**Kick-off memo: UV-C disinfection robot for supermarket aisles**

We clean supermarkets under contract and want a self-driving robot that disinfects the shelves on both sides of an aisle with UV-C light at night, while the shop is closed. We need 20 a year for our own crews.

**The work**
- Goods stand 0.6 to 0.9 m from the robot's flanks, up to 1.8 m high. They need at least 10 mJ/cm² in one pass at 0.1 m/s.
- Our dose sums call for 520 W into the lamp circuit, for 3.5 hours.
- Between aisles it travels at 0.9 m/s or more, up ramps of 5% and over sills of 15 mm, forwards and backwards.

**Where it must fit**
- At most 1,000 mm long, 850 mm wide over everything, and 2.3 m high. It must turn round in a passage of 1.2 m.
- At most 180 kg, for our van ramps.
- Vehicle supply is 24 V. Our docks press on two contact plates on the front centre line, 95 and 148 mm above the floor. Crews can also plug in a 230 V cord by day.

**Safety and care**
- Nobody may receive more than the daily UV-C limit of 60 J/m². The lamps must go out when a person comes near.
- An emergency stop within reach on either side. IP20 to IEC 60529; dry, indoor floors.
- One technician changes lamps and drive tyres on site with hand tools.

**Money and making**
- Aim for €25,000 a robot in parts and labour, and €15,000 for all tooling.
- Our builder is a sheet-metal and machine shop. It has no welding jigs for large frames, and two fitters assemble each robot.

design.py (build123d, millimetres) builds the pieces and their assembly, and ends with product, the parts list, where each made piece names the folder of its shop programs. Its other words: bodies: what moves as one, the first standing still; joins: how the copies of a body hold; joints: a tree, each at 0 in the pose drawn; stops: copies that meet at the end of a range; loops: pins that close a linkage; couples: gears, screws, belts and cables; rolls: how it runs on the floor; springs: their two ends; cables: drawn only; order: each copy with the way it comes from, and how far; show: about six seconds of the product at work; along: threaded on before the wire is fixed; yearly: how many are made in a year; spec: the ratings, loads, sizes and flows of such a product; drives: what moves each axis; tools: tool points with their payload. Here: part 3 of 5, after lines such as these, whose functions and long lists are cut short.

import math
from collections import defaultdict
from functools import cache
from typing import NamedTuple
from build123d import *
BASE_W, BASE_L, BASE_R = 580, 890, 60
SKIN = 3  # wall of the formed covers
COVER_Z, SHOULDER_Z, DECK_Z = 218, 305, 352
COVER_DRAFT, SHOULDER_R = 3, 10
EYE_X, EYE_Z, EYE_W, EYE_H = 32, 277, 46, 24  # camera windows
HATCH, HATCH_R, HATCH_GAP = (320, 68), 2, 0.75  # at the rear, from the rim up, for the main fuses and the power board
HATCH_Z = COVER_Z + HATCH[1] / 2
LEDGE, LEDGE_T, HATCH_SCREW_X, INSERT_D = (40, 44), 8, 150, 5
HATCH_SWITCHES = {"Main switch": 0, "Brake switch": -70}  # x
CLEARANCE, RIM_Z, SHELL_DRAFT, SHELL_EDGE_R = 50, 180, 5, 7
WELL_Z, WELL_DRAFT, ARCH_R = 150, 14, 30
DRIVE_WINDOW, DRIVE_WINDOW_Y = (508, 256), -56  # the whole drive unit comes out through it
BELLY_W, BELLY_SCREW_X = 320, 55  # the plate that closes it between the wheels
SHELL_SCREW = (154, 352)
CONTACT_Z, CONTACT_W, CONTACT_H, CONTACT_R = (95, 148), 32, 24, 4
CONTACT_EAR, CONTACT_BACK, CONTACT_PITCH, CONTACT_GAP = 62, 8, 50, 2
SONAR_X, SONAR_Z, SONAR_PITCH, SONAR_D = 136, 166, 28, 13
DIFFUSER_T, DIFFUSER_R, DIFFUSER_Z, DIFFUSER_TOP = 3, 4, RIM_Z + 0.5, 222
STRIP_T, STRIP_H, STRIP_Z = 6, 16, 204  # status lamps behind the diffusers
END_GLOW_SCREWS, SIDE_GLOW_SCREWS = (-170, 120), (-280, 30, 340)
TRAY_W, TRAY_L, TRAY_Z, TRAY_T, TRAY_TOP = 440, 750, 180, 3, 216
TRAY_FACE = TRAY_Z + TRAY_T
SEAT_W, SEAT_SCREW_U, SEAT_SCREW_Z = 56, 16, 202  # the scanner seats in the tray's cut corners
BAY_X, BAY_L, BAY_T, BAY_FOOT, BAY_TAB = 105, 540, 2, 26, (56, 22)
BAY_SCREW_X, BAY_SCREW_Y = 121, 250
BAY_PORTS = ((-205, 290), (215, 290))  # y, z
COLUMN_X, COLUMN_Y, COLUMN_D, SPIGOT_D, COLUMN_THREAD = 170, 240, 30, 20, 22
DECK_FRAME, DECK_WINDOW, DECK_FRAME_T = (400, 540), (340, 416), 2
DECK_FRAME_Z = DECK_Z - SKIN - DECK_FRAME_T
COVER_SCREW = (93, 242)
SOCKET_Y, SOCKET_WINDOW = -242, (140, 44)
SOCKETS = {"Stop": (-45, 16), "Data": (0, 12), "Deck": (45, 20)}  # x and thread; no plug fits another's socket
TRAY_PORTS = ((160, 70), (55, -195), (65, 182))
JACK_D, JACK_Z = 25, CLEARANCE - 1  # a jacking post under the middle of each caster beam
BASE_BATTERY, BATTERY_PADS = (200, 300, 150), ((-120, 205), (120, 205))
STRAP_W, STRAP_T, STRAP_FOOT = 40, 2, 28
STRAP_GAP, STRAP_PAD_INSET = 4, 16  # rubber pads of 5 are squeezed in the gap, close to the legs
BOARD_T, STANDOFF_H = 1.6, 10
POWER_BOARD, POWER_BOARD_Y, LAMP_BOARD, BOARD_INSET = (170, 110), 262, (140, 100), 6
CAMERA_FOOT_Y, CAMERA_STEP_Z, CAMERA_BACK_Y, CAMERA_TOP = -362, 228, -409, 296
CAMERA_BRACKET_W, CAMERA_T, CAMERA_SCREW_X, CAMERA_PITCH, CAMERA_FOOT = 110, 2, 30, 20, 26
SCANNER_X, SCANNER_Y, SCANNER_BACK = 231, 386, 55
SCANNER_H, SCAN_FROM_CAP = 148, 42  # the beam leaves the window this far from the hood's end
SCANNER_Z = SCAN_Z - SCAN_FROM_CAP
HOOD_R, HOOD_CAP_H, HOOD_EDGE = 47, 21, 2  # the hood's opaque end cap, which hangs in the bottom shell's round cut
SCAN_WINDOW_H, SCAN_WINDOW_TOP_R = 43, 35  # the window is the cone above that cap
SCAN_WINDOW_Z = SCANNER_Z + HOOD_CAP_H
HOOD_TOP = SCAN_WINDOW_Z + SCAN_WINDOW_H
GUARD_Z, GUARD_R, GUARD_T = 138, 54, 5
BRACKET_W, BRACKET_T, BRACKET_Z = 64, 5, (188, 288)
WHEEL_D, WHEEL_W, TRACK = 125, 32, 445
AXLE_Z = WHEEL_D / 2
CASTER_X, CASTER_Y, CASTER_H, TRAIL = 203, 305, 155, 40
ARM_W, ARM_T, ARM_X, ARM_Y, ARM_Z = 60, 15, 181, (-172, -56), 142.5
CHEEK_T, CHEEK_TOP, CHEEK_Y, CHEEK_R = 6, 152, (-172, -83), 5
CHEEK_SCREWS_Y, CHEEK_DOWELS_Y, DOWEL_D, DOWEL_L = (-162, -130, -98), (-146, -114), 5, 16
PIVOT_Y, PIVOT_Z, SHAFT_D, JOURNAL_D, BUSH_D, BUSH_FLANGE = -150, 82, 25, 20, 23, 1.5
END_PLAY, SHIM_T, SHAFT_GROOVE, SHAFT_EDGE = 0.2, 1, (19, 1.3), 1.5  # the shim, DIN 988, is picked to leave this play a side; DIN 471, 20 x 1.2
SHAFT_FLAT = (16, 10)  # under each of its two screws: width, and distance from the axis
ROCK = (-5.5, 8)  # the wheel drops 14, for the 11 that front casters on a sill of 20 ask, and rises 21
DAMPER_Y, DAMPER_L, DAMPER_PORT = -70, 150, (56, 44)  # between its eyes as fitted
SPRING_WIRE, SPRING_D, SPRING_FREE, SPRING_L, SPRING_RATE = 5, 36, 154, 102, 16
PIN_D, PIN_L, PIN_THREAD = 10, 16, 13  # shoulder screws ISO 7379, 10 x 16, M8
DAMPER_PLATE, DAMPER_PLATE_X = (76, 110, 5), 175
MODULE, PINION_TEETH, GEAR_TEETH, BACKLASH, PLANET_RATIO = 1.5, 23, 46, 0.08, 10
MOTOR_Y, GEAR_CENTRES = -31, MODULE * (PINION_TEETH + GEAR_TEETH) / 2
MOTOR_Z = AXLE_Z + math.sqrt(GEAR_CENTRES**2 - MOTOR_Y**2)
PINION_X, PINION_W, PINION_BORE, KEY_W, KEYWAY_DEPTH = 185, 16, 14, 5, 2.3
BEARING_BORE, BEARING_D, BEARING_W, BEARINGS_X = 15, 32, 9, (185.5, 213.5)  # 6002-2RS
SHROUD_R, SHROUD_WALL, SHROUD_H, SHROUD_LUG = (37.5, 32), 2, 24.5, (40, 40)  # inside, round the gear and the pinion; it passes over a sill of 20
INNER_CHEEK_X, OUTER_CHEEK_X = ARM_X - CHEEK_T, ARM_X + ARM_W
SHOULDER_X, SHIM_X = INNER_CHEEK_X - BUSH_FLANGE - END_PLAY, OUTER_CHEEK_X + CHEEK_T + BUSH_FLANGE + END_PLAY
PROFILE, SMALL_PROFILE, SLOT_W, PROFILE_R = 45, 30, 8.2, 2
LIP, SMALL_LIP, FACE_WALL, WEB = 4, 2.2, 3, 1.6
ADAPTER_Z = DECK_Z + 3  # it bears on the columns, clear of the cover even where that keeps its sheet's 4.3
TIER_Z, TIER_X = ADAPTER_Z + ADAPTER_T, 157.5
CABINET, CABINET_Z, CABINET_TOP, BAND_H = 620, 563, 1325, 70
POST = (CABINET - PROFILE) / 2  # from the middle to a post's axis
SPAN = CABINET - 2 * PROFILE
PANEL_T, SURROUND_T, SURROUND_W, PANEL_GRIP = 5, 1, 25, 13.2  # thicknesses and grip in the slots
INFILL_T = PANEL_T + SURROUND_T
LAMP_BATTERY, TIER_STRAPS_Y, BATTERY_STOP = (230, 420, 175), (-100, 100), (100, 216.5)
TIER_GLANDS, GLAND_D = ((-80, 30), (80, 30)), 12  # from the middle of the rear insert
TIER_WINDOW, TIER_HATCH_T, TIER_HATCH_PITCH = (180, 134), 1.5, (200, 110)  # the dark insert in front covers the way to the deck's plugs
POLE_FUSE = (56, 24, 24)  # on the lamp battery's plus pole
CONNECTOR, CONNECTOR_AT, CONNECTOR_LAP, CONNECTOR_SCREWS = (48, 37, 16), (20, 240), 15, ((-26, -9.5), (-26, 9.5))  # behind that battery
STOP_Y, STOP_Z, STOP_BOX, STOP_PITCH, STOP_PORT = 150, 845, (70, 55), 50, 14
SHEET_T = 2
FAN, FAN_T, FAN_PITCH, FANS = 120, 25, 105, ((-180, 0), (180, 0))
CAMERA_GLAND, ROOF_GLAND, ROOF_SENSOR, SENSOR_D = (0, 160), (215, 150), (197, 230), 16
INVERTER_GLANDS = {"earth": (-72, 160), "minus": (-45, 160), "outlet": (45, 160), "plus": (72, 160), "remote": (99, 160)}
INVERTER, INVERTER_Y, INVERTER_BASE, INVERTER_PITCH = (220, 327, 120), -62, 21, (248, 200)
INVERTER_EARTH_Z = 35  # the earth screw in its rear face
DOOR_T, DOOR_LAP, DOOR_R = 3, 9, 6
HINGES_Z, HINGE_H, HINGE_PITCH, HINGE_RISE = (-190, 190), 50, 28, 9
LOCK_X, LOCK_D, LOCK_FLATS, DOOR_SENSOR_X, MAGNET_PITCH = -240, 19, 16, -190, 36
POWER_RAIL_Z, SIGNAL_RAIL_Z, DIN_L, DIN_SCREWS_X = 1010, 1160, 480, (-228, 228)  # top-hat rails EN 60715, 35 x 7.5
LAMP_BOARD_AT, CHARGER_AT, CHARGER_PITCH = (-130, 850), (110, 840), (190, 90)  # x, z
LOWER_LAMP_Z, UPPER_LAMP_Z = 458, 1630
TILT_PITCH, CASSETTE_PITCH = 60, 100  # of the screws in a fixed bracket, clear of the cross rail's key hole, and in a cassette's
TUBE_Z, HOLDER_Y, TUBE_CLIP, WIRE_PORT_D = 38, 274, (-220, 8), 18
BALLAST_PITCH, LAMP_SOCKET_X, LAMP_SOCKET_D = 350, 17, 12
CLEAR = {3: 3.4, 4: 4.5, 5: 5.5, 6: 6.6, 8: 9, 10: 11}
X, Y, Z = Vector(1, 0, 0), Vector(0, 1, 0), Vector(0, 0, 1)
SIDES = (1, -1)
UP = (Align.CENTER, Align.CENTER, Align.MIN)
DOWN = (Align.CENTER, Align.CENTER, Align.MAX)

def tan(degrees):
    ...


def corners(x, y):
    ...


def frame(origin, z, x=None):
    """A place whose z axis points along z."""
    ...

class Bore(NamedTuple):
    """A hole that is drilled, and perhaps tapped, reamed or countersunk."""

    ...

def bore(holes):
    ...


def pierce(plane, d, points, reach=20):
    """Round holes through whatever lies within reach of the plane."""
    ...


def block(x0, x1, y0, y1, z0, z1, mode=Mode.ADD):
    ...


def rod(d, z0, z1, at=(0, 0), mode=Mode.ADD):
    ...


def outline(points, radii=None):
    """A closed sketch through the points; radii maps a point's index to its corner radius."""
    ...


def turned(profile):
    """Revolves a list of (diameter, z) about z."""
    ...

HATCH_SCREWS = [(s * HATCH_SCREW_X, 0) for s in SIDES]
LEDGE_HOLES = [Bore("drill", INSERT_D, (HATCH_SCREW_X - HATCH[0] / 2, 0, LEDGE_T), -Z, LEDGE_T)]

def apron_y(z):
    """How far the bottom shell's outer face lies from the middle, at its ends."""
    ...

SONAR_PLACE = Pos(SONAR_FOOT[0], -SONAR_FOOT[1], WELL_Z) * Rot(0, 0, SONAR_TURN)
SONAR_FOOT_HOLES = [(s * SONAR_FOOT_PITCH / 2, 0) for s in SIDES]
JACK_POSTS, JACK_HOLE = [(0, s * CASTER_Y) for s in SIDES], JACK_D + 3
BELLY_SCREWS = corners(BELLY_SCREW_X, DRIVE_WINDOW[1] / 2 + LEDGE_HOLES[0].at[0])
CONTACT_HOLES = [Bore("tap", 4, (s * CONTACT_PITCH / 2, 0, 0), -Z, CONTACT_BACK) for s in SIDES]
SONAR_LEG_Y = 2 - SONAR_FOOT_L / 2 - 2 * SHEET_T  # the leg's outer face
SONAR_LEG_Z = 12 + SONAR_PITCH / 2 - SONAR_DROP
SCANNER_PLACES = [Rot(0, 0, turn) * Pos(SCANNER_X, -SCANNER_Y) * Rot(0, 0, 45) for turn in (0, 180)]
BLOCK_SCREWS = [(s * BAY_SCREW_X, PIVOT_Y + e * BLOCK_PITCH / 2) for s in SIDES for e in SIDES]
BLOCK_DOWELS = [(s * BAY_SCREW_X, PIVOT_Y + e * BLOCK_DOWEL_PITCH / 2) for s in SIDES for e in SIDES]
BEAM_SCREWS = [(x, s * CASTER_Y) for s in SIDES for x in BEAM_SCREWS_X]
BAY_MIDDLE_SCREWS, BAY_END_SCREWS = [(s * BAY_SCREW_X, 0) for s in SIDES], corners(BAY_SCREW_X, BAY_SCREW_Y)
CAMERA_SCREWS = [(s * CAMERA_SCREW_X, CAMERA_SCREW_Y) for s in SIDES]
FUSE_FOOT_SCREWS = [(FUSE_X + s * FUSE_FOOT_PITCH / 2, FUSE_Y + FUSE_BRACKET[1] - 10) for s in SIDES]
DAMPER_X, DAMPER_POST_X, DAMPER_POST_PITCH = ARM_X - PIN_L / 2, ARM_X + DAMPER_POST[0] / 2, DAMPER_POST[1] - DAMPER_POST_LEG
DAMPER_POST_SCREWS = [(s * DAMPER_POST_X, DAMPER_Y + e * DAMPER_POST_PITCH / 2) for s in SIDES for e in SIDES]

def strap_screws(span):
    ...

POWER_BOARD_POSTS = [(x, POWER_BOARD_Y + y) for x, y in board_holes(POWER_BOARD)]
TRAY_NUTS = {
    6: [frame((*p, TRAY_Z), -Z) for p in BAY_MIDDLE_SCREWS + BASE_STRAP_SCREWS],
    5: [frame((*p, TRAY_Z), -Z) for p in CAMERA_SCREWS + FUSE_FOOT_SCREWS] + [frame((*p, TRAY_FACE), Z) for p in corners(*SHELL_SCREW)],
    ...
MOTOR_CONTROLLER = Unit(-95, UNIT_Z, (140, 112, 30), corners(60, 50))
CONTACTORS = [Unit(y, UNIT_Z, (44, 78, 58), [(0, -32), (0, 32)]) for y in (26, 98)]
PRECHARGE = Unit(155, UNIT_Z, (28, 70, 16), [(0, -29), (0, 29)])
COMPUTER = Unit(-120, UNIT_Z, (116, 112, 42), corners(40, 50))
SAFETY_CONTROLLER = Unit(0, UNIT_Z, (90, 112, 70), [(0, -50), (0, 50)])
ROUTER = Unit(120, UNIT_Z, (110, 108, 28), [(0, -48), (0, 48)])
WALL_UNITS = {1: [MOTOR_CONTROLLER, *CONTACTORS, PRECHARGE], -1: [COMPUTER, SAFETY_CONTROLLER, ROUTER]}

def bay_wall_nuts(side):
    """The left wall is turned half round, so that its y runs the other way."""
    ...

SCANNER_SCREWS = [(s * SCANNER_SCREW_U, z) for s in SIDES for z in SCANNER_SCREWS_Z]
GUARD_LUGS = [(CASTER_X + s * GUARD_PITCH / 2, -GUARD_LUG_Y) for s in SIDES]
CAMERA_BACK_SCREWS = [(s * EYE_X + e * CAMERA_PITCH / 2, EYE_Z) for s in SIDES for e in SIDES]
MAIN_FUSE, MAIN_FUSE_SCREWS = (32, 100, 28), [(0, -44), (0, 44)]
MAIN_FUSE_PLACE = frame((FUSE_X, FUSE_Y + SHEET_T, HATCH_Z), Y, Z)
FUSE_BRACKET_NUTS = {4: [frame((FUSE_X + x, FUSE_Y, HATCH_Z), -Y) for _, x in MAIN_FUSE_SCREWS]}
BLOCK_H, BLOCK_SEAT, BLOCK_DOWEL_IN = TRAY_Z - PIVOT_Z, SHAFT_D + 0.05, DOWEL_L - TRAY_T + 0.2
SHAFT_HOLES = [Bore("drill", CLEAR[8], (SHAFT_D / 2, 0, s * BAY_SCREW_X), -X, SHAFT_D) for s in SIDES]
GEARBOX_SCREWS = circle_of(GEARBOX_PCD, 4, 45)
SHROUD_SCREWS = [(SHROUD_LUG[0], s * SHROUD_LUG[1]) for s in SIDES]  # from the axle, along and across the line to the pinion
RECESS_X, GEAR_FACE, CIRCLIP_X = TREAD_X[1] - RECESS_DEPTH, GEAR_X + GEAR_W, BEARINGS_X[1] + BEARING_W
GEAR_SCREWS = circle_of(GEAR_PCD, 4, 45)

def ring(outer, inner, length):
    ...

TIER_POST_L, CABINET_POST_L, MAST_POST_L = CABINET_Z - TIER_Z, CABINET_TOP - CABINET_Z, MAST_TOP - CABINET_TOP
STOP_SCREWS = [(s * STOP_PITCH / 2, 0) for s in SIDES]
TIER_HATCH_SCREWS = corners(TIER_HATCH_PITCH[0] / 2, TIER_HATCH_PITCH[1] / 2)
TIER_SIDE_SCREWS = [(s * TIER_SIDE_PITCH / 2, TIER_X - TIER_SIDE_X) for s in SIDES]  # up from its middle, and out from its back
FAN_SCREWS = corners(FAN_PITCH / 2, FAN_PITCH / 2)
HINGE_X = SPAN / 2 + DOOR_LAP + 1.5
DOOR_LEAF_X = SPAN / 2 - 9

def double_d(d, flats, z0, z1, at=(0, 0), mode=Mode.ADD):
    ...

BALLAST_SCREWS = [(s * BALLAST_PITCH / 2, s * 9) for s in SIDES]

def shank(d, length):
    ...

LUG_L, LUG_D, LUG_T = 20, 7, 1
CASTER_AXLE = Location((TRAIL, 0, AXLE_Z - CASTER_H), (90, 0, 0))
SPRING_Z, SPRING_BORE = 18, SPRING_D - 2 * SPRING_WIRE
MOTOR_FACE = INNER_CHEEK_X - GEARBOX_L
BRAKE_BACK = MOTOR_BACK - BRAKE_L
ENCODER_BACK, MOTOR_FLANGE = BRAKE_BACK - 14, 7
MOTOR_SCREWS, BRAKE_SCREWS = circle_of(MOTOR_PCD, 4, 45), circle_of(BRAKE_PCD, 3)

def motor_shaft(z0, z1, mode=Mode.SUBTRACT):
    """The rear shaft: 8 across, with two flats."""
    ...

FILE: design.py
@cache
def make_encoder_disc():
    with BuildPart() as disc:
        rod(32, ENCODER_BACK + 4, ENCODER_BACK + 5)
        rod(13, ENCODER_BACK + 4, BRAKE_BACK - 1)
        motor_shaft(ENCODER_BACK, BRAKE_BACK)
    return disc.part


# ---------------------------------------------------------------- bought units: sensors and electrics
SCANNER_THREADS = [Bore("tap", 5, (u, SCANNER_BACK, z), -Y, 9) for u, z in SCANNER_SCREWS]
CAMERA_THREADS = [Bore("tap", 3, (s * CAMERA_PITCH / 2, 0, 0), Z, 6) for s in SIDES]
STOP_THREADS = [Bore("tap", 5, (*p, 0), Z, 10) for p in STOP_SCREWS]
MAGNET_THREADS = [Bore("tap", 4, (s * MAGNET_PITCH / 2, 0, 0), Z, 9) for s in SIDES]
EAR_T = 2  # the mounting ears of the bought boxes


@cache
def make_scanner():
    """From below: opaque end cap, conical window, housing. It looks out at SCAN_Z, over the bottom shell and all that lies in it."""
    top, body, rim = SCANNER_Z + SCANNER_H, HOOD_R + 2, 2 * (HOOD_R - HOOD_EDGE)
    cap = [(rim, SCANNER_Z), (2 * HOOD_R, SCANNER_Z + HOOD_EDGE), (2 * HOOD_R, SCAN_WINDOW_Z - HOOD_EDGE)]
    window = [(rim, SCAN_WINDOW_Z), (2 * SCAN_WINDOW_TOP_R, HOOD_TOP)]
    with BuildPart() as scanner:
        turned([(0, SCANNER_Z), *cap, *window, (0, HOOD_TOP)])
        rod(2 * body, HOOD_TOP, top)
        block(-body, body, 0, SCANNER_BACK, HOOD_TOP, top)
        bore(SCANNER_THREADS)
    return scanner.part


@cache
def make_depth_camera():
    with BuildPart() as camera:
        with BuildSketch():
            RectangleRounded(42, 42, 6)
        extrude(amount=23)
        for s in SIDES:
            rod(10, 22, 23, (s * 9, 0), Mode.SUBTRACT)
        bore(CAMERA_THREADS)
    return camera.part


@cache
def make_sonar():
    with BuildPart() as sonar:
        block(-22, 22, -7, 7, -12, -6)
        for s in SIDES:
            rod(SONAR_D, -6, 0, (s * SONAR_PITCH / 2, 0))
            rod(SONAR_D - 4, -1.5, 0, (s * SONAR_PITCH / 2, 0), Mode.SUBTRACT)
    return sonar.part


@cache
def make_status_strip(span, screws):
    with BuildPart() as strip:
        block(*span, -STRIP_H / 2, STRIP_H / 2, 0, STRIP_T)
        pierce(Plane.XY, CLEAR[4], [(x, 0) for x in screws])
    return strip.part


def eared_box(size, screws, hole, fins=0):
    """A case on a mounting plate whose ears stand out above and below."""
    w, h, d = size
    inner = min(abs(y) for _, y in screws) - 6
    with BuildPart() as unit:
        block(-w / 2, w / 2, -h / 2, h / 2, 0, EAR_T)
        with BuildSketch():
            RectangleRounded(w, 2 * inner, 4)
        extrude(amount=d)
        for k in range(fins):
            block(-w / 2, w / 2, 6 * k - inner + 8, 6 * k - inner + 11, d - 5, d, Mode.SUBTRACT)
        pierce(Plane.XY, hole, screws)
    return unit.part


@cache
def make_motor_controller():
    return eared_box(*MOTOR_CONTROLLER[2:], CLEAR[4], fins=4)


@cache
def make_main_fuse():
    return eared_box(MAIN_FUSE, MAIN_FUSE_SCREWS, CLEAR[4])

@cache
def make_precharge_resistor():
    return eared_box(*PRECHARGE[2:], CLEAR[4], fins=5)


@cache
def make_computer():
    return eared_box(*COMPUTER[2:], CLEAR[4], fins=12)


@cache
def make_safety_controller():
    return eared_box(*SAFETY_CONTROLLER[2:], CLEAR[4])


@cache
def make_router():
    return eared_box(*ROUTER[2:], CLEAR[4])


@cache
def make_charger():
    return eared_box((CHARGER_PITCH[0] + 14, CHARGER_PITCH[1] + 14, 60), corners(CHARGER_PITCH[0] / 2, CHARGER_PITCH[1] / 2), CLEAR[5], fins=10)


@cache
def make_base_contactor():
    (w, h, d), screws = CONTACTORS[0][2:]
    with BuildPart() as contactor:
        with BuildSketch():
            SlotOverall(h, 20, rotation=90)
        extrude(amount=EAR_T)
        rod(w, 0, d - 8)
        for s in SIDES:
            rod(8, d - 8, d, (s * 12, 0))
        pierce(Plane.XY, CLEAR[4], screws)
    return contactor.part


POLE_X, POLE_DROP, POLE_L = 55, 35, 12


@cache
def make_battery(size):
    w, length, h = size
    with BuildPart() as battery:
        with BuildSketch():
            RectangleRounded(w, length, 8)
        extrude(amount=h)
        for s in SIDES:
            block(s * POLE_X - 10, s * POLE_X + 10, length / 2, length / 2 + POLE_L, h - POLE_DROP - 10, h - POLE_DROP + 10)
    return battery.part


PLUS_POLE = Vector(POLE_X, LAMP_BATTERY[1] / 2 + POLE_L, LAMP_BATTERY[2] - POLE_DROP)
POLE_THREAD, POLE_BAR = [Bore("tap", 8, tuple(PLUS_POLE), -Y, 12)], 6


@cache
def make_lamp_battery():
    with BuildPart() as battery:
        add(make_battery(LAMP_BATTERY))
        bore(POLE_THREAD)
    return battery.part


@cache
def make_pole_fuse():
    """Its bar is screwed to the pole at the origin; the fuse lies beside that, under an insulating cover."""
    length, w, h = POLE_FUSE
    with BuildPart() as fuse:
        block(w / 2 - length, w / 2, -w / 2, w / 2, 0, h)
        fillet(fuse.edges().filter_by(Axis.Z), 4)
        rod(16, POLE_BAR, h, mode=Mode.SUBTRACT)
        rod(CLEAR[8], 0, h, mode=Mode.SUBTRACT)
    return fuse.part


@cache
def make_battery_connector(lap):
    """One half, with its mouth at the origin; what goes into the other half is left off."""
    length, w, h = CONNECTOR
    with BuildPart() as half:
        block(lap - length, 0, -w / 2, w / 2, 0, h)
        chamfer(half.edges().filter_by(Axis.X).group_by(Axis.Z)[-1], 2)
        pierce(Plane.XY, CLEAR[4], [(x + lap, y) for x, y in CONNECTOR_SCREWS], 2 * h)
    return half.part


@cache
def make_deck_socket(d):
    with BuildPart() as socket:
        turned([(0, -18), (d, -18), (d, 0), (d + 6, 0), (d + 6, 3), (d, 3), (d, 14), (0, 14)])
    return socket.part


@cache
def make_deck_plug(d):
    with BuildPart() as plug:
        turned([(0, 14), (d, 14), (d, 4), (d + 5, 4), (d + 5, 20), (d, 22), (d - 2, 45), (d / 2 + 1, 55), (0, 55)])
    return plug.part


MAIN_SWITCH_L = 35


def panel_device(head, behind):
    """The stem of a device for a 22.3 hole, with the lug for its notch, under a turned head."""
    turned([(0, -behind), (20, -behind), (20, -18), (22, -18), (22, 0), *head, (0, head[-1][1])])
    block(-1.5, 1.5, 0, 12.7, -2.5, 0)


@cache
def make_main_switch():
    with BuildPart() as switch:
        panel_device([(27, 0), (27, 1), (25, 2)], MAIN_SWITCH_L)
        rod(17, 1.5, 2, mode=Mode.SUBTRACT)
    return switch.part


@cache
def make_brake_switch():
    """Its key comes out only with the brakes on, and stays with the keeper."""
    with BuildPart() as switch:
        panel_device([(29, 0), (29, 5), (22, 8)], MAIN_SWITCH_L)
        block(-1, 1, -4, 4, 0, 8, Mode.SUBTRACT)  # keyway
    return switch.part


@cache
def make_key_switch():
    with BuildPart() as switch:
        panel_device([(29, 0), (29, 8), (22, 12)], 48)
        block(-1, 1, -9, 9, 12, 32)
    return switch.part


@cache
def make_buzzer():
    with BuildPart() as buzzer:
        panel_device([(29, 0), (29, 10), (26, 12)], 42)
    return buzzer.part


@cache
def make_reset_button():
    with BuildPart() as button:
        panel_device([(29, 0), (29, 11), (24, 11), (24, 13)], 42)
    return button.part


@cache
def make_charging_inlet():
    with BuildPart() as inlet:
        panel_device([(30, 0), (30, 4), (24, 4), (24, 16)], 30)
        rod(18, 6, 16, mode=Mode.SUBTRACT)
    return inlet.part


@cache
def make_stop_box():
    with BuildPart() as box:
        with BuildSketch():
            RectangleRounded(STOP_BOX[0], STOP_BOX[0] + 20, 8)
        extrude(amount=STOP_BOX[1])
        chamfer(box.edges().group_by(Axis.Z)[-1], 5)
        bore(STOP_THREADS)
    return box.part


@cache
def make_stop_button():
    with BuildPart() as button:
        turned([(0, 0), (30, 0), (30, 14), (22, 14), (22, 22), (40, 26), (40, 34), (30, 40), (0, 40)])
    return button.part


@cache
def make_person_detector():
    """A thermal camera that knows people by their shape, not by their motion; its lens looks along x."""
    with BuildPart() as sensor:
        extrude(Plane.XZ * outline([(-24, 0), (18, 0), (18, 28), (-6, 28), (-24, 14)], {2: 3, 3: 10, 4: 4}), amount=16, both=True)
        with Locations(frame((18, 0, 17), X)):
            Cylinder(8, 4, align=UP)
            with Locations((0, 0, 4)):
                Cylinder(6, 1, align=DOWN, mode=Mode.SUBTRACT)
        rod(SENSOR_D, -12, 0)
    return sensor.part


INVERTER_THREADS = [Bore("tap", 4, (INVERTER_GLANDS["earth"][0], INVERTER[1] / 2, INVERTER_EARTH_Z), -Y, 8)]


@cache
def make_inverter_case():
    w, length, h = INVERTER
    with BuildPart() as case:
        block(-w / 2, w / 2, -length / 2, length / 2, INVERTER_BASE, INVERTER_BASE + h)
        fillet(case.edges().filter_by(Axis.Y).group_by(Axis.Z)[-1], 4)
        bore(INVERTER_THREADS)
    return case.part


@cache
def make_inverter_base():
    w, length, h = INVERTER
    with BuildPart() as base:
        block(-w / 2 - 22, w / 2 + 22, -length / 2, length / 2, 0, EAR_T)
        block(-w / 2 - 8, w / 2 + 8, -length / 2, length / 2, 0, INVERTER_BASE)
        block(w / 2, w / 2 + 22, -length / 2, 45 - length / 2, 0, INVERTER_BASE + h)  # cover of the mains outlet
        pierce(Plane.XY, CLEAR[5], corners(INVERTER_PITCH[0] / 2, INVERTER_PITCH[1] / 2), 2 * EAR_T)
    return base.part


KNUCKLE_Z = 68  # above the inverter
STALK_THREADS = [Bore("tap", 5, (12, 0, KNUCKLE_Z), -X, 9)]


@cache
def make_camera_stalk():
    with BuildPart() as stalk:
        turned([(0, 0), (44, 0), (44, 22), (34, 32), (16, 42), (16, KNUCKLE_Z - 14), (0, KNUCKLE_Z - 14)])
        extrude(Plane.YZ * outline([(-8, KNUCKLE_Z - 16), (8, KNUCKLE_Z - 16), (8, KNUCKLE_Z + 8), (-8, KNUCKLE_Z + 8)], {2: 7, 3: 7}), amount=12, both=True)
        block(-3, 3, -9, 9, KNUCKLE_Z - 9, KNUCKLE_Z + 9, Mode.SUBTRACT)
        pierce(Plane.YZ.offset(-8), CLEAR[5], [(0, KNUCKLE_Z)], 5)
        bore(STALK_THREADS)
    return stalk.part


@cache
def make_mast_camera():
    with BuildPart() as camera:
        with BuildSketch(Plane.XZ):
            with Locations((0, 40)):
                RectangleRounded(68, 58, 7)
        extrude(amount=16, both=True)
        with BuildSketch(Plane.XZ):
            with Locations((16, 48)):
                RectangleRounded(30, 32, 5)
        extrude(amount=23)
        block(-3, 3, -7, 7, -7, 11)
        pierce(Plane.YZ, CLEAR[5], [(0, 0)])
    return camera.part


@cache
def make_thumb_screw():
    with BuildPart() as screw:
        turned([*shank(5, 24), (10, 0), (10, 22), (18, 25), (18, 33), (0, 33)])
    return screw.part


@cache
def make_fan():
    with BuildPart() as fan:
        with BuildSketch():
            RectangleRounded(FAN, FAN, 6)
            Circle(FAN / 2 - 2, mode=Mode.SUBTRACT)
        extrude(amount=FAN_T)
        rod(42, 4, FAN_T)
        block(1 - FAN / 2, FAN / 2 - 1, -2, 2, FAN_T - 3, FAN_T)
        block(-2, 2, 1 - FAN / 2, FAN / 2 - 1, FAN_T - 3, FAN_T)
        rod(FAN - 2, 0, 3)  # filter mat
        with Locations((0, 0, FAN_T - 2)):
            for size in range(56, FAN - 4, 14):  # finger guard
                add(ring(size, size - 4, 2))
        with Locations(*[Rot(0, 0, 360 * k / 7) * Pos(37, 0, 13) * Rot(30, 0, 0) for k in range(7)]):
            Box(37, 22, 1.2)
        pierce(Plane.XY, 3.7, FAN_SCREWS, FAN_T)
    return fan.part


@cache
def make_din_rail():
    half = [(13.5, 0), (13.5, 6.5), (17.5, 6.5), (17.5, 7.5), (12.5, 7.5), (12.5, 1)]
    with BuildPart() as rail:
        extrude(Plane.YZ * outline(half + [(-y, z) for y, z in half[::-1]]), amount=DIN_L / 2, both=True)
        pierce(Plane.XY, CLEAR[5], [(x, 0) for x in DIN_SCREWS_X])
    return rail.part


DIN_HALF = 43  # half the height of a rail device, DIN 43880


@cache
def make_din_device(width, depth):
    half = [(17.5, 4), (DIN_HALF, 4), (DIN_HALF, 44), (22, 44), (22, depth)]
    hook = [(16.8, 6), (16.8, 6.5), (17.5, 6.5), (17.5, 7.5)]
    side = [*half[::-1], *hook]
    with BuildPart() as device:
        extrude(Plane.YZ * outline(side + [(-y, z) for y, z in side[::-1]]), amount=width / 2, both=True)
    return device.part


LEAF_T, KNUCKLE_D = 6, 11


def hinge_leaf(side):
    """The axis is y. The frame's leaf lies toward +x, the door's, thinner by the door, toward -x."""
    low = -HINGE_RISE if side > 0 else DOOR_T - HINGE_RISE
    screw_x = POST - HINGE_X if side > 0 else DOOR_LEAF_X - HINGE_X
    lugs = [(s * HINGE_H / 4, s * HINGE_H / 2) for s in SIDES] if side > 0 else [(0.2 - HINGE_H / 4, HINGE_H / 4 - 0.2)]
    with BuildPart() as leaf:
        block(side * 6, screw_x + side * 11, -HINGE_H / 2, HINGE_H / 2, low, LEAF_T - HINGE_RISE)
        for y0, y1 in lugs:
            block(side * 1.5, side * 7, y0, y1, low, LEAF_T - HINGE_RISE)
            with Locations(frame((0, (y0 + y1) / 2, 0), Y)):
                Cylinder(KNUCKLE_D / 2, abs(y1 - y0))
        with Locations(Rot(90, 0, 0)):
            Cylinder(2.5 if side > 0 else 2.55, HINGE_H, mode=Mode.ADD if side > 0 else Mode.SUBTRACT)
        pierce(Plane.XY, CLEAR[6], [(screw_x, s * HINGE_PITCH / 2) for s in SIDES])
    return leaf.part


@cache
def make_frame_leaf():
    return hinge_leaf(1)


@cache
def make_door_leaf():
    return hinge_leaf(-1)


CAM_DEPTH = DOOR_T + PROFILE / 2 - SLOT_W / 2 + 0.5  # the cam turns into the post's slot, 0.5 behind its lip


@cache
def make_lock_barrel():
    with BuildPart() as barrel:
        rod(23, 0, 2.5)
        double_d(LOCK_D, LOCK_FLATS, 0.2 - CAM_DEPTH, 0)
        rod(13.1, -CAM_DEPTH, 3, mode=Mode.SUBTRACT)
    return barrel.part


CAM_T, CAM_SQUARE = 2, 8
PLUG_THREAD = [Bore("tap", 4, (0, 0, -CAM_DEPTH - CAM_T + 0.2), Z, 10)]


@cache
def make_lock_plug():
    half = CAM_SQUARE / 2
    with BuildPart() as plug:
        rod(13, -CAM_DEPTH, 2.7)
        rod(17, 2.7, 4)
        block(-1.2, 1.2, -4, 4, -8, 4, Mode.SUBTRACT)  # keyway
        block(-half, half, -half, half, -CAM_DEPTH - CAM_T + 0.2, -CAM_DEPTH)
        bore(PLUG_THREAD)
    return plug.part


@cache
def make_lock_cam():
    with BuildPart() as cam:
        with BuildSketch(Plane.XY.offset(-CAM_DEPTH)):
            with Locations((-13.5, 0)):
                SlotOverall(43, 16)
            Rectangle(CAM_SQUARE + 0.05, CAM_SQUARE + 0.05, mode=Mode.SUBTRACT)
        extrude(amount=-CAM_T)
    return cam.part


@cache
def make_door_sensor():
    with BuildPart() as sensor:
        block(-28, 28, -8, 8, 0, 4)
        block(-11, 11, -8, 8, 0, 18)
        pierce(Plane.XY, CLEAR[6], [(s * MAGNET_PITCH / 2, 0) for s in SIDES])
    return sensor.part


@cache
def make_door_magnet():
    with BuildPart() as magnet:
        block(-25, 25, -7, 7, 0, 11)
        bore(MAGNET_THREADS)
    return magnet.part


# The lamp, its holder and its clip stand on the reflector, about the lamp's own middle line.
TUBE_D, TUBE_PITCH, TUBE_RISE, LAMP_L, LAMP_FOOT = 17.5, 20, 20, 535, HOLDER_Y - 26  # socket 2G11
LAMP_PINS = [(y, TUBE_RISE) for y in (-15, -5, 5, 15)]


@cache
def make_lamp():
    tip = LAMP_FOOT - LAMP_L
    with BuildPart() as lamp:
        block(LAMP_FOOT - 28, LAMP_FOOT, -22, 22, TUBE_RISE - 12, TUBE_RISE + 12)
        with BuildSketch(Plane.YZ.offset(tip)):
            with Locations(*[(s * TUBE_PITCH / 2, TUBE_RISE) for s in SIDES]):
                Circle(TUBE_D / 2)
        extrude(amount=LAMP_L - 20)
        block(tip + 6, tip + 16, -5, 5, TUBE_RISE - 4, TUBE_RISE + 4)
        with BuildSketch(Plane.YZ.offset(LAMP_FOOT)):
            with Locations(*LAMP_PINS):
                Circle(1.2)
        extrude(amount=7)
    return lamp.part


@cache
def make_lamp_holder():
    with BuildPart() as holder:
        block(LAMP_FOOT, LAMP_FOOT + 18, -21, 21, 0, TUBE_RISE + 13)
        block(LAMP_FOOT, HOLDER_Y + 7, -8, 8, 0, EAR_T)
        pierce(Plane.YZ.offset(LAMP_FOOT), 2.4, LAMP_PINS, 8)
        pierce(Plane.XY, CLEAR[4], [(HOLDER_Y, 0)])
    return holder.part


CLIP_STRIP = 0.6


@cache
def make_lamp_clip():
    ear, tubes = TUBE_CLIP[1] - TUBE_Z, [(s * TUBE_PITCH / 2, TUBE_RISE) for s in SIDES]
    with BuildPart() as clip:
        block(-5, 5, ear - 5, TUBE_PITCH / 2 + 3, 0, CLIP_STRIP)
        for y, z in tubes:
            block(-5, 5, y - CLIP_STRIP / 2, y + CLIP_STRIP / 2, 0, z)
            with Locations(frame((0, y, z), X)):
                Cylinder(TUBE_D / 2 + CLIP_STRIP, 10)
        pierce(Plane.YZ, TUBE_D, tubes)
        block(-5, 5, -TUBE_Z, TUBE_Z, TUBE_RISE + 3.5, 2 * TUBE_RISE, Mode.SUBTRACT)
        pierce(Plane.XY, CLEAR[4], [(0, ear)])
    return clip.part


BALLAST_END = BALLAST_PITCH / 2 - 8


@cache
def make_ballast():
    with BuildPart() as ballast:
        block(-BALLAST_PITCH / 2 - 5, BALLAST_PITCH / 2 + 5, -15, 15, 0, 1)
        block(-BALLAST_END, BALLAST_END, -15, 15, 0, 21)
        pierce(Plane.XY, CLEAR[4], BALLAST_SCREWS)
    return ballast.part


# ---------------------------------------------------------------- where each copy stands, and the order of assembly
at, bodies, joins, joints, loops, couples, drives, stops, springs = defaultdict(list), {"chassis": []}, [], [], [], [], [], [], []


def listed(vector):
    return [round(v, 4) + 0.0 for v in Vector(vector)]


def axis_of(place, local=Z):
    return (place * Pos(local)).position - place.position


def spots(place, points, z=0, flip=False):
    """Places at these points of a piece's plane, which point along its z or against it."""
    return [place * Pos(x, y, z) * Rot(180 * flip, 0, 0) for x, y in points]


class Bench:
    """Steps of assembly. What is put on a bench moves with its body."""

    def __init__(self, body="chassis"):
        self.body, self.steps = body, []

    def copy(self, piece, place, body=None):
        at[piece].append(place)
        name = f"{piece}-{len(at[piece])}"
        bodies.setdefault(body or self.body, []).append(name)
        return name

    def step(self, names, way, travel):
        self.steps.append({"put": names, "from": listed(way), "travel": travel} if self.steps else {"put": names})

    def thread(self, names, *moves):
        """What reaches its place round corners; the moves lead from there outward."""
        self.steps.append({"put": names, "path": [listed(move) for move in moves]})

    def put(self, piece, places, way=None, travel=30, body=None, join=None):
        """Copies of one piece; each comes along way, or along its own z. join: the other copy and the kind."""
        places = places if isinstance(places, list) else [places]
        names, ways = [self.copy(piece, place, body) for place in places], defaultdict(list)
        for name, place in zip(names, places):
            ways[tuple(listed(way or axis_of(place)))].append(name)
            if join:
                joins.append([name, *join])
        for direction, together in ways.items():
            self.step(together, direction, travel)
        return names

    def unit(self, parts, place, way=None, travel=30):
        """The parts of one bought unit, as (piece, body)."""
        names = [self.copy(piece, place, body) for piece, body in parts]
        self.step(names, way or axis_of(place), travel)
        return names

    def screw(self, kind, d, length, places, body=None):
        size = f"{d}x{length}" if kind == "Tapping" else f"M{d}x{length}"
        return self.put(f"{kind} screw {size}", places, travel=length + 2, body=body)

    def take(self, name, bench, way, travel):
        """A group that was built aside."""
        self.steps += [{"group": name, "steps": bench.steps}, {"put": ["@" + name], "from": listed(way), "travel": travel}]


def clinch(bench, sheet, nuts, place=Location()):
    for d, places in nuts.items():
        bench.put(f"Clinch nut M{d}", [place * nut for nut in places], travel=10, join=(sheet, "press"))


def hinge(name, on, origin, axis, **more):
    joints.append({"name": name, "type": "hinge", "on": on, "moves": name, "at": listed(origin), "axis": listed(axis), **more})


HERE = Location()
ENDS = (HERE, Rot(0, 0, 180))
SIDE_NAMES = {1: "right", -1: "left"}
LOWER_TILT, UPPER_TILT = (-21, 8), (-35, 35)
tyres = []


def gearmotor(side, rotor_body, pinion_body, place, turned_place):
    """Encoder, brake, motor and gearbox in one line; place is the housings', turned_place the output's."""
    bench = Bench(f"{SIDE_NAMES[side]} carrier")
    inward = -X * side
    stator, rotor = bench.unit([("Motor stator", None), ("Motor rotor", rotor_body)], place)
    for body, disc in (("Brake body", "Brake disc"), ("Encoder body", "Encoder disc")):
        joins.append([bench.unit([(body, None), (disc, rotor_body)], place, inward, 45)[1], rotor, "press"])
    bench.screw("Cap", 3, 50, spots(place, BRAKE_SCREWS, ENCODER_BACK, flip=True))
    gearbox = [bench.copy("Gearbox case", place), bench.copy("Gearbox sun", place, rotor_body), bench.copy("Gearbox output", turned_place, pinion_body)]
    bench.step(gearbox, -inward, 40)
    joins.append([gearbox[1], rotor, "press"])
    bench.screw("Cap", 5, 16, spots(place, MOTOR_SCREWS, MOTOR_FACE - MOTOR_FLANGE, flip=True))
    couples.append({"follows": rotor_body, "drive": pinion_body, "ratio": PLANET_RATIO, "between": gearbox[1:], "unit": True})
    return bench, [stator, rotor], gearbox[2]


def drive_wheel(side, place):
    wheel_body, carrier_body = f"{SIDE_NAMES[side]} wheel", f"{SIDE_NAMES[side]} carrier"
    bench, inward = Bench(wheel_body), -X * side
    (hub,) = bench.put("Wheel hub", place)
    (tyre,) = bench.put("Tyre", place, inward, 60, join=(hub, "glue"))
    for k, x in enumerate(BEARINGS_X):
        if k:
            bench.put("Bearing sleeve", place * Pos(0, 0, BEARINGS_X[0] + BEARING_W), travel=50, body=carrier_body)
        rings = bench.unit([("Bearing outer ring", None), ("Bearing inner ring", carrier_body)], place * Pos(0, 0, x), travel=60)
        joins.append([rings[0], hub, "press"])
    bench.put("Circlip", place * Pos(0, 0, CIRCLIP_X))
    (gear,) = bench.put("Wheel gear", place, inward)
    bench.screw("Cap", 5, 40, spots(place, GEAR_SCREWS, RECESS_X))
    bench.put("Wheel axle", place, travel=70, body=carrier_body)
    bench.put("Cheek sleeve", place * Pos(0, 0, ARM_X), inward, body=carrier_body)
    tyres.append([wheel_body, tyre])
    return bench, gear


def carrier(side):
    """The trailing carrier of one side, with its gearmotor and drive wheel. The gears are greased; all screws get threadlocker."""
    name, out = SIDE_NAMES[side], X * side
    body, wheel_body, pinion_body, rotor_body = (f"{name} {word}" for word in ("carrier", "wheel", "pinion", "rotor"))
    bench = Bench(body)
    across = lambda x, y, z, way=1: frame((side * x, y, z), out * way, -Y)
    (arm,) = bench.put("Carrier arm", frame((side * (ARM_X + ARM_W / 2), 0, ARM_Z), Z * side, out))

    def cheek(face, way):
        bench.put("Dowel", [across(face - way * 10, y, ARM_Z, way) for y in CHEEK_DOWELS_Y], join=(arm, "press"))
        (plate,) = bench.put("Carrier cheek", frame((min(side * face, side * (face + way * CHEEK_T)), 0, 0), X, Y), out * way)
        bench.put("Pivot bush", across(face + way * CHEEK_T, PIVOT_Y, PIVOT_Z, way), join=(plate, "press"))
        bench.screw("Cap", 6, 20, [across(face + way * CHEEK_T, y, ARM_Z, way) for y in CHEEK_SCREWS_Y])

    cheek(ARM_X, -1)
    mesh = Vector(0, MOTOR_Y, MOTOR_Z - AXLE_Z).normalized()
    motor_place, wheel_place = across(0, MOTOR_Y, MOTOR_Z), frame((0, 0, AXLE_Z), out, mesh)
    pinion_place = frame((0, MOTOR_Y, MOTOR_Z), out, mesh) * Rot(0, 0, 180 + 180 / PINION_TEETH)
    motor, by, output = gearmotor(side, rotor_body, pinion_body, motor_place, pinion_place)
    bench.take(f"{name} gearmotor", motor, -out, 40)
    bench.screw("Button", 5, 14, spots(motor_place, GEARBOX_SCREWS, ARM_X))
    bench.put("Key", pinion_place, axis_of(pinion_place, X), 12, pinion_body, (output, "press"))
    (pinion,) = bench.put("Pinion", pinion_place, body=pinion_body)
    bench.put("Large washer M5", pinion_place * Pos(0, 0, PINION_X + PINION_W), body=pinion_body)
    bench.screw("Button", 5, 12, pinion_place * Pos(0, 0, PINION_X + PINION_W + 1.2), pinion_body)
    bench.put("Gear guard", wheel_place)
    bench.screw("Button", 4, 8, spots(wheel_place, SHROUD_SCREWS, ARM_X + SHROUD_WALL))
    wheel, gear = drive_wheel(side, wheel_place)
    bench.take(f"{name} drive wheel", wheel, out, 60)
    bench.put("Large washer M8", across(INNER_CHEEK_X, 0, AXLE_Z, -1))
    bench.screw("Button", 8, 16, across(INNER_CHEEK_X - 2, 0, AXLE_Z, -1))
    cheek(OUTER_CHEEK_X, 1)

    hinge(body, "chassis", (side * (ARM_X + ARM_W / 2), PIVOT_Y, PIVOT_Z), X, range=list(ROCK), holds_by="load")  # its spring presses it on the floor
    hinge(wheel_body, body, (side * TRACK / 2, 0, AXLE_Z), X)
    hinge(pinion_body, body, (side * PINION_X, MOTOR_Y, MOTOR_Z), X)
    hinge(rotor_body, body, (side * MOTOR_FACE, MOTOR_Y, MOTOR_Z), X)
    couples.insert(0, {"follows": pinion_body, "drive": wheel_body, "ratio": -GEAR_TEETH / PINION_TEETH, "between": [pinion, gear]})
    # 0.57 N m (1.4 peak) at 3360 rpm, through 20:1 at 88%
    drives.append({"joint": wheel_body, "by": by, "rated": 10, "peak": 24, "speed": 1008, "brake": True})
    return bench


def drive_unit(bench):
    """Cross shaft and both carriers go in from below as one, through the bottom shell. With the casters on blocks of 120, it comes out
    again for its tyres, gears or gearmotors: belly plate, the motors' plugs, the dampers' two lower pins and the shaft's two screws."""
    aside, place = Bench(), frame((0, PIVOT_Y, PIVOT_Z), X, -Z)
    (shaft,) = aside.put("Cross shaft", place)
    for side in SIDES:
        aside.take(f"{SIDE_NAMES[side]} carrier", carrier(side), X * side, 280)
        end = frame((side * SHIM_X, PIVOT_Y, PIVOT_Z), X * side)
        aside.put("Shim ring", end)
        aside.put("Shaft circlip", end * Pos(0, 0, SHIM_T + 0.05), join=(shaft, "snap"))
    bench.take("drive unit", aside, -Z, 130)
    bench.screw("Button", 8, 35, [place * frame((SHAFT_FLAT[1], 0, hole.at[2]), X) for hole in SHAFT_HOLES])
    for side in SIDES:
        bench.put("Shoulder screw", frame((side * ARM_X, DAMPER_Y, ARM_Z), -X * side), travel=32, body=f"{SIDE_NAMES[side]} carrier")


def damper(bench, side):
    """The body stands on its four casters; this spring keeps the drive wheel's load within 20% over all its travel.
    The damper acts only as it closes, so that nothing holds the wheel back from a dip."""
    name, out = SIDE_NAMES[side], X * side
    tube_body, rod_body, carrier_body = f"{name} damper", f"{name} damper rod", f"{name} carrier"
    low, high = (Vector(side * DAMPER_X, DAMPER_Y, ARM_Z + up) for up in (0, DAMPER_L))
    aside, seat = Bench(), low + Z * SPRING_Z
    aside.put("Damper post", frame((side * DAMPER_POST_X, DAMPER_Y, TRAY_FACE), Z, out))
    tube, piston, spring = aside.copy("Damper tube", Pos(low), tube_body), aside.copy("Damper rod", Pos(low), rod_body), aside.copy("Wheel spring", Pos(seat), tube_body)
    aside.step([tube, piston, spring], -out, 40)
    aside.put("Shoulder screw", frame(high + out * (PIN_L / 2), -out), travel=35)
    bench.take(tube_body, aside, Z, 80)
    under = TRAY_Z - DAMPER_PLATE[2]
    bench.put("Damper plate", frame((0, DAMPER_Y, under), Z, out), -Z, 60)
    bench.screw("Button", 8, 20, spots(HERE, [p for p in DAMPER_POST_SCREWS if p[0] * side > 0], under, flip=True))
    hinge(tube_body, "chassis", high, X)
    joints.append({"name": rod_body, "type": "slide", "on": tube_body, "moves": rod_body, "at": listed(low), "axis": listed(Z)})
    loops.append({"between": [rod_body, carrier_body], "at": listed(low), "axis": listed(X)})
    springs.append({"copy": spring, "from": [rod_body, listed(seat)], "to": [tube_body, listed(seat + Z * SPRING_L)]})
    stops.extend({"joint": carrier_body, "at": angle, "between": [piston, tube]} for angle in ROCK)


def caster(bench, side, end):
    name = f"{'rear' if end > 0 else 'front'} {SIDE_NAMES[side]}"
    place = frame((side * CASTER_X, end * CASTER_Y, CASTER_H), Z, Y)
    parts = bench.unit([("Caster head", None), ("Caster fork", f"{name} swivel"), ("Caster wheel", f"{name} caster")], place, -Z, 30)
    hinge(f"{name} swivel", "chassis", place.position, Z)
    hinge(f"{name} caster", f"{name} swivel", (place * CASTER_AXLE).position, X)
    tyres.append([f"{name} caster", parts[2]])


def wall_place(side, unit):
    return frame((side * (BAY_X + BAY_T), unit.y, unit.z), X * side, Y * side)


POWER_BOARD_PLACE, SOCKET_FOOT = Pos(0, POWER_BOARD_Y, TRAY_FACE + STANDOFF_H), DECK_FRAME_Z + DECK_FRAME_T - 18
APRON = Vector(0, -1, -tan(SHELL_DRAFT)).normalized()
CONTACT_PLACES = [frame((0, SKIN - apron_y(z), z), APRON, X) for z in CONTACT_Z]
CONTACT_TERMINALS = [place * frame((0, 0, -CONTACT_BACK), -Z, X * s) for place, s in zip(CONTACT_PLACES, SIDES)]


BELLY_PLACE = frame((0, DRIVE_WINDOW_Y, CLEARANCE + SKIN), -Z, X)


def ledge(bench, place, sheet):
    """place lies on the sheet's inner face at the edge of an opening; its x points into the sheet, its z to the outside."""
    (name,) = bench.put("Hatch ledge", place * Pos(0, 0, -LEDGE_T), -axis_of(place), join=(sheet, "glue"))
    bench.put("Insert M4", place * Pos(LEDGE_HOLES[0].at[0], 0), join=(name, "press"))


def bottom_shell():
    bench = Bench()
    (shell,) = bench.put("Bottom shell", HERE)
    for x, y in corners(BELLY_SCREW_X, DRIVE_WINDOW[1] / 2):
        ledge(bench, BELLY_PLACE * Pos(x, y) * Rot(0, 0, math.copysign(90, y)), shell)
    for place, terminal in zip(CONTACT_PLACES, CONTACT_TERMINALS):
        bench.put("Charging contact", place, -APRON, 15)
        bench.put("Ring terminal", terminal)
        bench.screw("Button", 4, 6, terminal * Pos(0, 0, LUG_T))
        bench.screw("Button", 4, 10, spots(place, [hole.at[:2] for hole in CONTACT_HOLES], SKIN))
    for end in SIDES:
        bench.put("Sonar", [frame((s * SONAR_X, end * apron_y(SONAR_Z), SONAR_Z), Y * end, X) for s in SIDES], -Y * end, 12, join=(shell, "glue"))
    aside, foot = Bench(), SONAR_PLACE
    (bracket,) = aside.put("Sonar bracket", foot)
    aside.put("Sonar", foot * frame((0, SONAR_LEG_Y - 2, SONAR_LEG_Z), -Y, Z), axis_of(foot, Y), 12, join=(bracket, "glue"))
    bench.take("corner sonar", aside, -Z, 60)
    bench.put("Nut M4", spots(foot, SONAR_FOOT_HOLES, SKIN))
    bench.screw("Button", 4, 10, spots(foot, SONAR_FOOT_HOLES, -SHEET_T, flip=True))
    return bench


HATCH_PLACE = frame((0, BASE_L / 2 - (HATCH_Z - COVER_Z) * tan(COVER_DRAFT) - SKIN, HATCH_Z), Vector(0, 1, tan(COVER_DRAFT)), X)


def top_cover(bench):
    aside = Bench()
    (cover,) = aside.put("Top cover", HERE)
    for turn in (0, 180):
        ledge(aside, HATCH_PLACE * Rot(0, 0, turn) * Pos(HATCH[0] / 2, 0), cover)
    bench.take("cover", aside, Z, 160)
    bench.screw("Button", 5, 10, spots(HERE, corners(*COVER_SCREW), DECK_Z))
    aside = Bench()
    aside.put("Hatch", HATCH_PLACE)
    for piece, x in HATCH_SWITCHES.items():
        aside.put(piece, HATCH_PLACE * Pos(x, 0, SKIN), travel=45)
        aside.put("Switch nut", HATCH_PLACE * Pos(x, 0) * Rot(180, 0, 0), travel=45)
    bench.take("hatch", aside, axis_of(HATCH_PLACE), 50)
    bench.screw("Button", 4, 10, spots(HATCH_PLACE, HATCH_SCREWS, SKIN))


def battery_strap(bench, piece, place, span, height):
    aside = Bench()
    (hat,) = aside.put(piece, place)
    aside.put("Battery pad", spots(place, [(s * (span / 2 - STRAP_PAD_INSET), 0) for s in SIDES], height + STRAP_GAP), -Z, join=(hat, "glue"))
    bench.take(hat.lower(), aside, Z, height + 30)
    bench.screw("Button", 6, 10, spots(place, strap_screws(span), STRAP_T))

def build_base(bench):
    """Screws without a lock nut or a toothed washer get threadlocker; so do the casters' stems."""
    (tray,) = bench.put("Chassis tray", HERE)
    clinch(bench, tray, TRAY_NUTS)
    bench.put("Tray grommet", spots(HERE, TRAY_PORTS, TRAY_FACE), join=(tray, "snap"))
    bench.put("Caster beam", [turn * Pos(0, 0, CASTER_H) for turn in ENDS], -Z)
    bench.put("Large washer M8", spots(HERE, BEAM_SCREWS + JACK_POSTS, TRAY_FACE))
    bench.screw("Button", 8, 25, spots(HERE, BEAM_SCREWS, TRAY_FACE + 2))
    bench.put("Jacking post", spots(HERE, JACK_POSTS, JACK_Z), -Z)
    bench.screw("Button", 8, 45, spots(HERE, JACK_POSTS, TRAY_FACE + 2))
    bench.put("Deck column", spots(HERE, corners(COLUMN_X, COLUMN_Y), TRAY_FACE))
    bench.screw("Countersunk", 10, 45, spots(HERE, corners(COLUMN_X, COLUMN_Y), CASTER_H, flip=True))

    for k, seat in enumerate(SCANNER_PLACES):
        aside, inward = Bench(), axis_of(seat, Y)
        aside.put("Scanner bracket", seat)
        aside.put("Laser scanner", seat, -inward)
        aside.screw("Button", 5, 12, [seat * frame((u, SCANNER_BACK + BRACKET_T, z), Y) for u, z in SCANNER_SCREWS])
        bench.take(f"scanner {k + 1}", aside, -inward, 60)
        bench.screw("Button", 5, 8, [seat * frame((s * SEAT_SCREW_U, SCANNER_BACK + BRACKET_T + TRAY_T, SEAT_SCREW_Z), Y) for s in SIDES])
    aside = Bench()
    aside.put("Camera bracket", HERE)
    aside.put("Depth camera", [frame((s * EYE_X, CAMERA_BACK_Y, EYE_Z), -Y, X) for s in SIDES])
    aside.screw("Button", 3, 6, [frame((x, CAMERA_BACK_Y + CAMERA_T, z), Y) for x, z in CAMERA_BACK_SCREWS])
    bench.take("cameras", aside, Z, 80)
    bench.screw("Button", 5, 8, spots(HERE, CAMERA_SCREWS, TRAY_FACE + CAMERA_T))

    for side, place in zip(SIDES, ENDS):
        aside = Bench()
        (wall,) = aside.put(f"{SIDE_NAMES[side].title()} bay wall", place)
        clinch(aside, wall, bay_wall_nuts(side), place)
        bench.take(wall.lower(), aside, Z, 60)
        own = lambda points, z: spots(HERE, [p for p in points if p[0] * side > 0], z)
        bench.screw("Button", 6, 10, own(BAY_MIDDLE_SCREWS, TRAY_FACE + BAY_T))
        bench.screw("Button", 6, 16, own(BAY_END_SCREWS, TRAY_FACE + BAY_T))
        aside = Bench()
        (pivot,) = aside.put("Pivot block", Pos(side * BAY_SCREW_X, PIVOT_Y, PIVOT_Z))
        aside.put("Dowel", own(BLOCK_DOWELS, TRAY_Z - BLOCK_DOWEL_IN), join=(pivot, "press"))
        bench.take(pivot.lower(), aside, -Z, 30)
        bench.screw("Button", 8, 20, own(BLOCK_SCREWS, TRAY_FACE + BAY_T))
        bench.put("Battery pad", [frame((side * BAY_X, y, z), X * side) for y, z in BATTERY_PADS], -X * side, join=(wall, "glue"))
        bench.put("Grommet", [frame((side * (BAY_X + BAY_T), y, z), X * side) for y, z in BAY_PORTS], travel=15, join=(wall, "snap"))
    for side, pieces in zip(SIDES, (["Motor controller", "Base contactor", "Base contactor", "Precharge resistor"], ["Computer", "Safety controller", "Router"])):
        for piece, unit in zip(pieces, WALL_UNITS[side]):
            bench.put(piece, wall_place(side, unit), Z, 140)
            bench.screw("Button", 4, 6, spots(wall_place(side, unit), unit.screws, EAR_T))
    for side in SIDES:
        damper(bench, side)
    bench.put("Board standoff", spots(HERE, POWER_BOARD_POSTS, TRAY_FACE))
    bench.put("Power board", POWER_BOARD_PLACE)
    bench.screw("Button", 3, 6, spots(HERE, POWER_BOARD_POSTS, TRAY_FACE + STANDOFF_H + BOARD_T))
    aside = Bench()
    (bracket,) = aside.put("Fuse bracket", HERE)
    clinch(aside, bracket, FUSE_BRACKET_NUTS)
    bench.take("fuse bracket", aside, Z, 60)
    bench.screw("Button", 5, 8, spots(HERE, FUSE_FOOT_SCREWS, TRAY_FACE + SHEET_T))
    bench.put("Main fuse", MAIN_FUSE_PLACE)
    bench.screw("Button", 4, 6, spots(MAIN_FUSE_PLACE, MAIN_FUSE_SCREWS, EAR_T))
    bench.put("Base battery", Pos(0, 0, TRAY_FACE), travel=180)
    battery_strap(bench, "Base strap", Pos(0, 0, TRAY_FACE) * Rot(0, 0, 90), *BASE_BATTERY[1:])

    aside = Bench()
    aside.put("Deck frame", Pos(0, 0, DECK_FRAME_Z))
    for (kind, (x, _)), nut in zip(SOCKETS.items(), ("Stop socket nut", "Data socket nut", "Socket nut")):
        aside.put(f"{kind} socket", Pos(x, SOCKET_Y, DECK_FRAME_Z + DECK_FRAME_T))
        aside.put(nut, frame((x, SOCKET_Y, DECK_FRAME_Z), -Z))
    bench.take("deck", aside, Z, 40)

    bench.put("Shell spacer", spots(HERE, corners(*SHELL_SCREW), TRAY_Z, flip=True))
    bench.take("shell", bottom_shell(), -Z, 150)
    bench.screw("Button", 5, 35, spots(HERE, corners(*SHELL_SCREW), WELL_Z, flip=True))
    for turn in ENDS:
        for piece, wall, screws in (("End", frame((0, -TRAY_L / 2, STRIP_Z), -Y, X), END_GLOW_SCREWS), ("Side", frame((TRAY_W / 2, 0, STRIP_Z), X, Y), SIDE_GLOW_SCREWS)):
            bench.put(f"{piece} status strip", turn * wall)
            bench.put(f"{piece} diffuser", turn, axis_of(turn * wall), 60)
            bench.screw("Button", 4, 14, spots(turn * wall, [(x, 0) for x in screws], STRIP_T + DIFFUSER_T))
    for end in (-1, 1):
        for side in SIDES:
            caster(bench, side, end)
    for turn in ENDS:
        bench.put("Guard spacer", spots(turn, GUARD_LUGS, CASTER_H, flip=True))
        bench.thread([bench.copy("Scanner guard", turn * Pos(0, 0, GUARD_Z))], axis_of(turn, -Y) * 45, axis_of(turn, X) * 130)
        bench.screw("Button", 8, 35, spots(turn, GUARD_LUGS, GUARD_Z, flip=True))
    drive_unit(bench)
    bench.put("Belly plate", BELLY_PLACE)
    bench.screw("Button", 4, 10, spots(BELLY_PLACE, BELLY_SCREWS, SKIN))
    top_cover(bench)


def lying(middle, along, smooth, length=SPAN):
    """The place of a rail about that middle, with its smooth face toward smooth."""
    return frame(Vector(middle) - along * (length / 2), along, along.cross(smooth))


def central_screws(bench, place, length, ends=(0, 1)):
    """Their heads stand out by the lip of the slot that they slide into; a key through the other profile then tightens them."""
    bench.screw("Button", 8, 25, [place * Pos(0, 0, end * (length + 2 * LIP) - LIP) * Rot(180 * (1 - end), 0, 0) for end in ends])


def slot_nuts(bench, faces, out, along, travel, lip=LIP):
    """Nuts under these points of a profile's face; they slide in along the slot, the farthest first. Those in upright slots are sprung."""
    for point in sorted(map(Vector, faces), key=along.dot):
        bench.put("Sprung slot nut" if along.Z else "Slot nut", frame(point - out * lip, out, along), along, travel)


def rail(bench, piece, middle, along, smooth, nuts=(), length=SPAN, travel=780, lip=LIP):
    """A rail with its nuts and central screws, which slides down in the slots of two posts. nuts: (points, the way that their face looks)."""
    aside, place = Bench(), lying(middle, along, smooth, length)
    aside.put(piece, place)
    for faces, out in nuts:
        slot_nuts(aside, faces, out, along, length, lip)
    central_screws(aside, place, length)
    bench.take(f"{piece} {len(at[piece])}", aside, Z, travel)
    return place


def gland(bench, place, wall):
    bench.put("Cable gland", place)
    bench.put("Gland nut", place * Pos(0, 0, -wall) * Rot(180, 0, 0), travel=12)


FRONT, REAR = -1, 1
HALF, PANEL_FACE = PROFILE / 2, POST + SLOT_W / 2 - SURROUND_T
TILT_NUTS = lambda x, y, z: [(x, y, z + s * TILT_PITCH / 2) for s in SIDES]


def panel_place(out, z, depth=SLOT_W / 2 - INFILL_T, post=POST):
    """A panel in the slots on the side that looks toward out; depth is that of its inner face."""
    return frame(out * (post + depth) + Z * z, out, Z.cross(out))


def glaze(bench, piece, tape, place, travel, surround=None, turned_over=False):
    """A panel with foam tape round its edge, which presses it, or the surround that is stuck on it, against the slots' outer lips."""
    aside = Bench()
    (panel,) = aside.put(piece, place * Pos(0, 0, PANEL_T) * Rot(0, 180, 0) if turned_over else place)
    if surround:
        aside.put(surround, place * Pos(0, 0, PANEL_T), join=(panel, "glue"))
    aside.put(tape, place, -axis_of(place), join=(panel, "glue"))
    bench.take(panel.lower(), aside, Z, travel)


def build_tier(bench):
    """Three plugs and four bolts join the module to the base, and nothing else has to come off: the plugs lie behind the tier's hatch, and a
    spanner reaches the bolts from the sides, under the lower cassettes when these are tilted up. Tilted down again,
    they leave room under the cabinet's foot rails for a load-tested frame, which carries the module there and steadies the mast. A hoist
    then lifts it off by that frame, never by the mast, to free the top cover and the base's battery."""
    aside, middle = Bench(), (TIER_Z + CABINET_Z) / 2
    aside.put("Adapter plate", Pos(0, 0, ADAPTER_Z))
    for x, y in corners(TIER_X, POST):
        out, inward = X * math.copysign(1, x), Y * math.copysign(1, -y)
        place = frame((x, y, TIER_Z), Z, X * inward.Y)
        aside.put("Tier post", place)
        aside.screw("Countersunk", 8, 30, frame((x, y, ADAPTER_Z), -Z))
        slot_nuts(aside, TILT_NUTS(x + out.X * HALF, y, LOWER_LAMP_Z), out, Z, TIER_POST_L)
        slot_nuts(aside, [(x, y + inward.Y * HALF, middle + up) for up, _ in TIER_SIDE_SCREWS], inward, Z, TIER_POST_L)
        central_screws(aside, place, TIER_POST_L, [1])
    bench.take("tier", aside, Z, 40)
    bench.screw("Hexagon", 10, 25, spots(HERE, corners(COLUMN_X, COLUMN_Y), TIER_Z))
    for kind, (x, _) in SOCKETS.items():
        bench.put(f"{kind} plug", Pos(x, SOCKET_Y, DECK_FRAME_Z + DECK_FRAME_T))
    bench.screw("Cap", 6, 8, spots(HERE, corners(*BATTERY_STOP), TIER_Z))  # their heads stop the battery lengthwise
    for end, insert in ((FRONT, "Tier insert"), (REAR, "Gland insert")):
        glaze(bench, insert, "Tier tape", panel_place(Y * end, middle), 230, "Tier surround")
    for place in spots(panel_place(Y, middle), TIER_GLANDS, PANEL_T):
        gland(bench, place, PANEL_T)
    front = panel_place(Y * FRONT, middle) * Pos(0, 0, PANEL_T)
    bench.put("Short insert M4", spots(front, TIER_HATCH_SCREWS), join=("Tier insert-1", "press"))
    bench.put("Tier hatch", front)
    bench.put("Hatch screw", spots(front, TIER_HATCH_SCREWS, TIER_HATCH_T))


POLE_FUSE_PLACE = frame(PLUS_POLE + Z * TIER_Z, Y, X)
CONNECTOR_PLACE = Pos(*CONNECTOR_AT, TIER_Z)
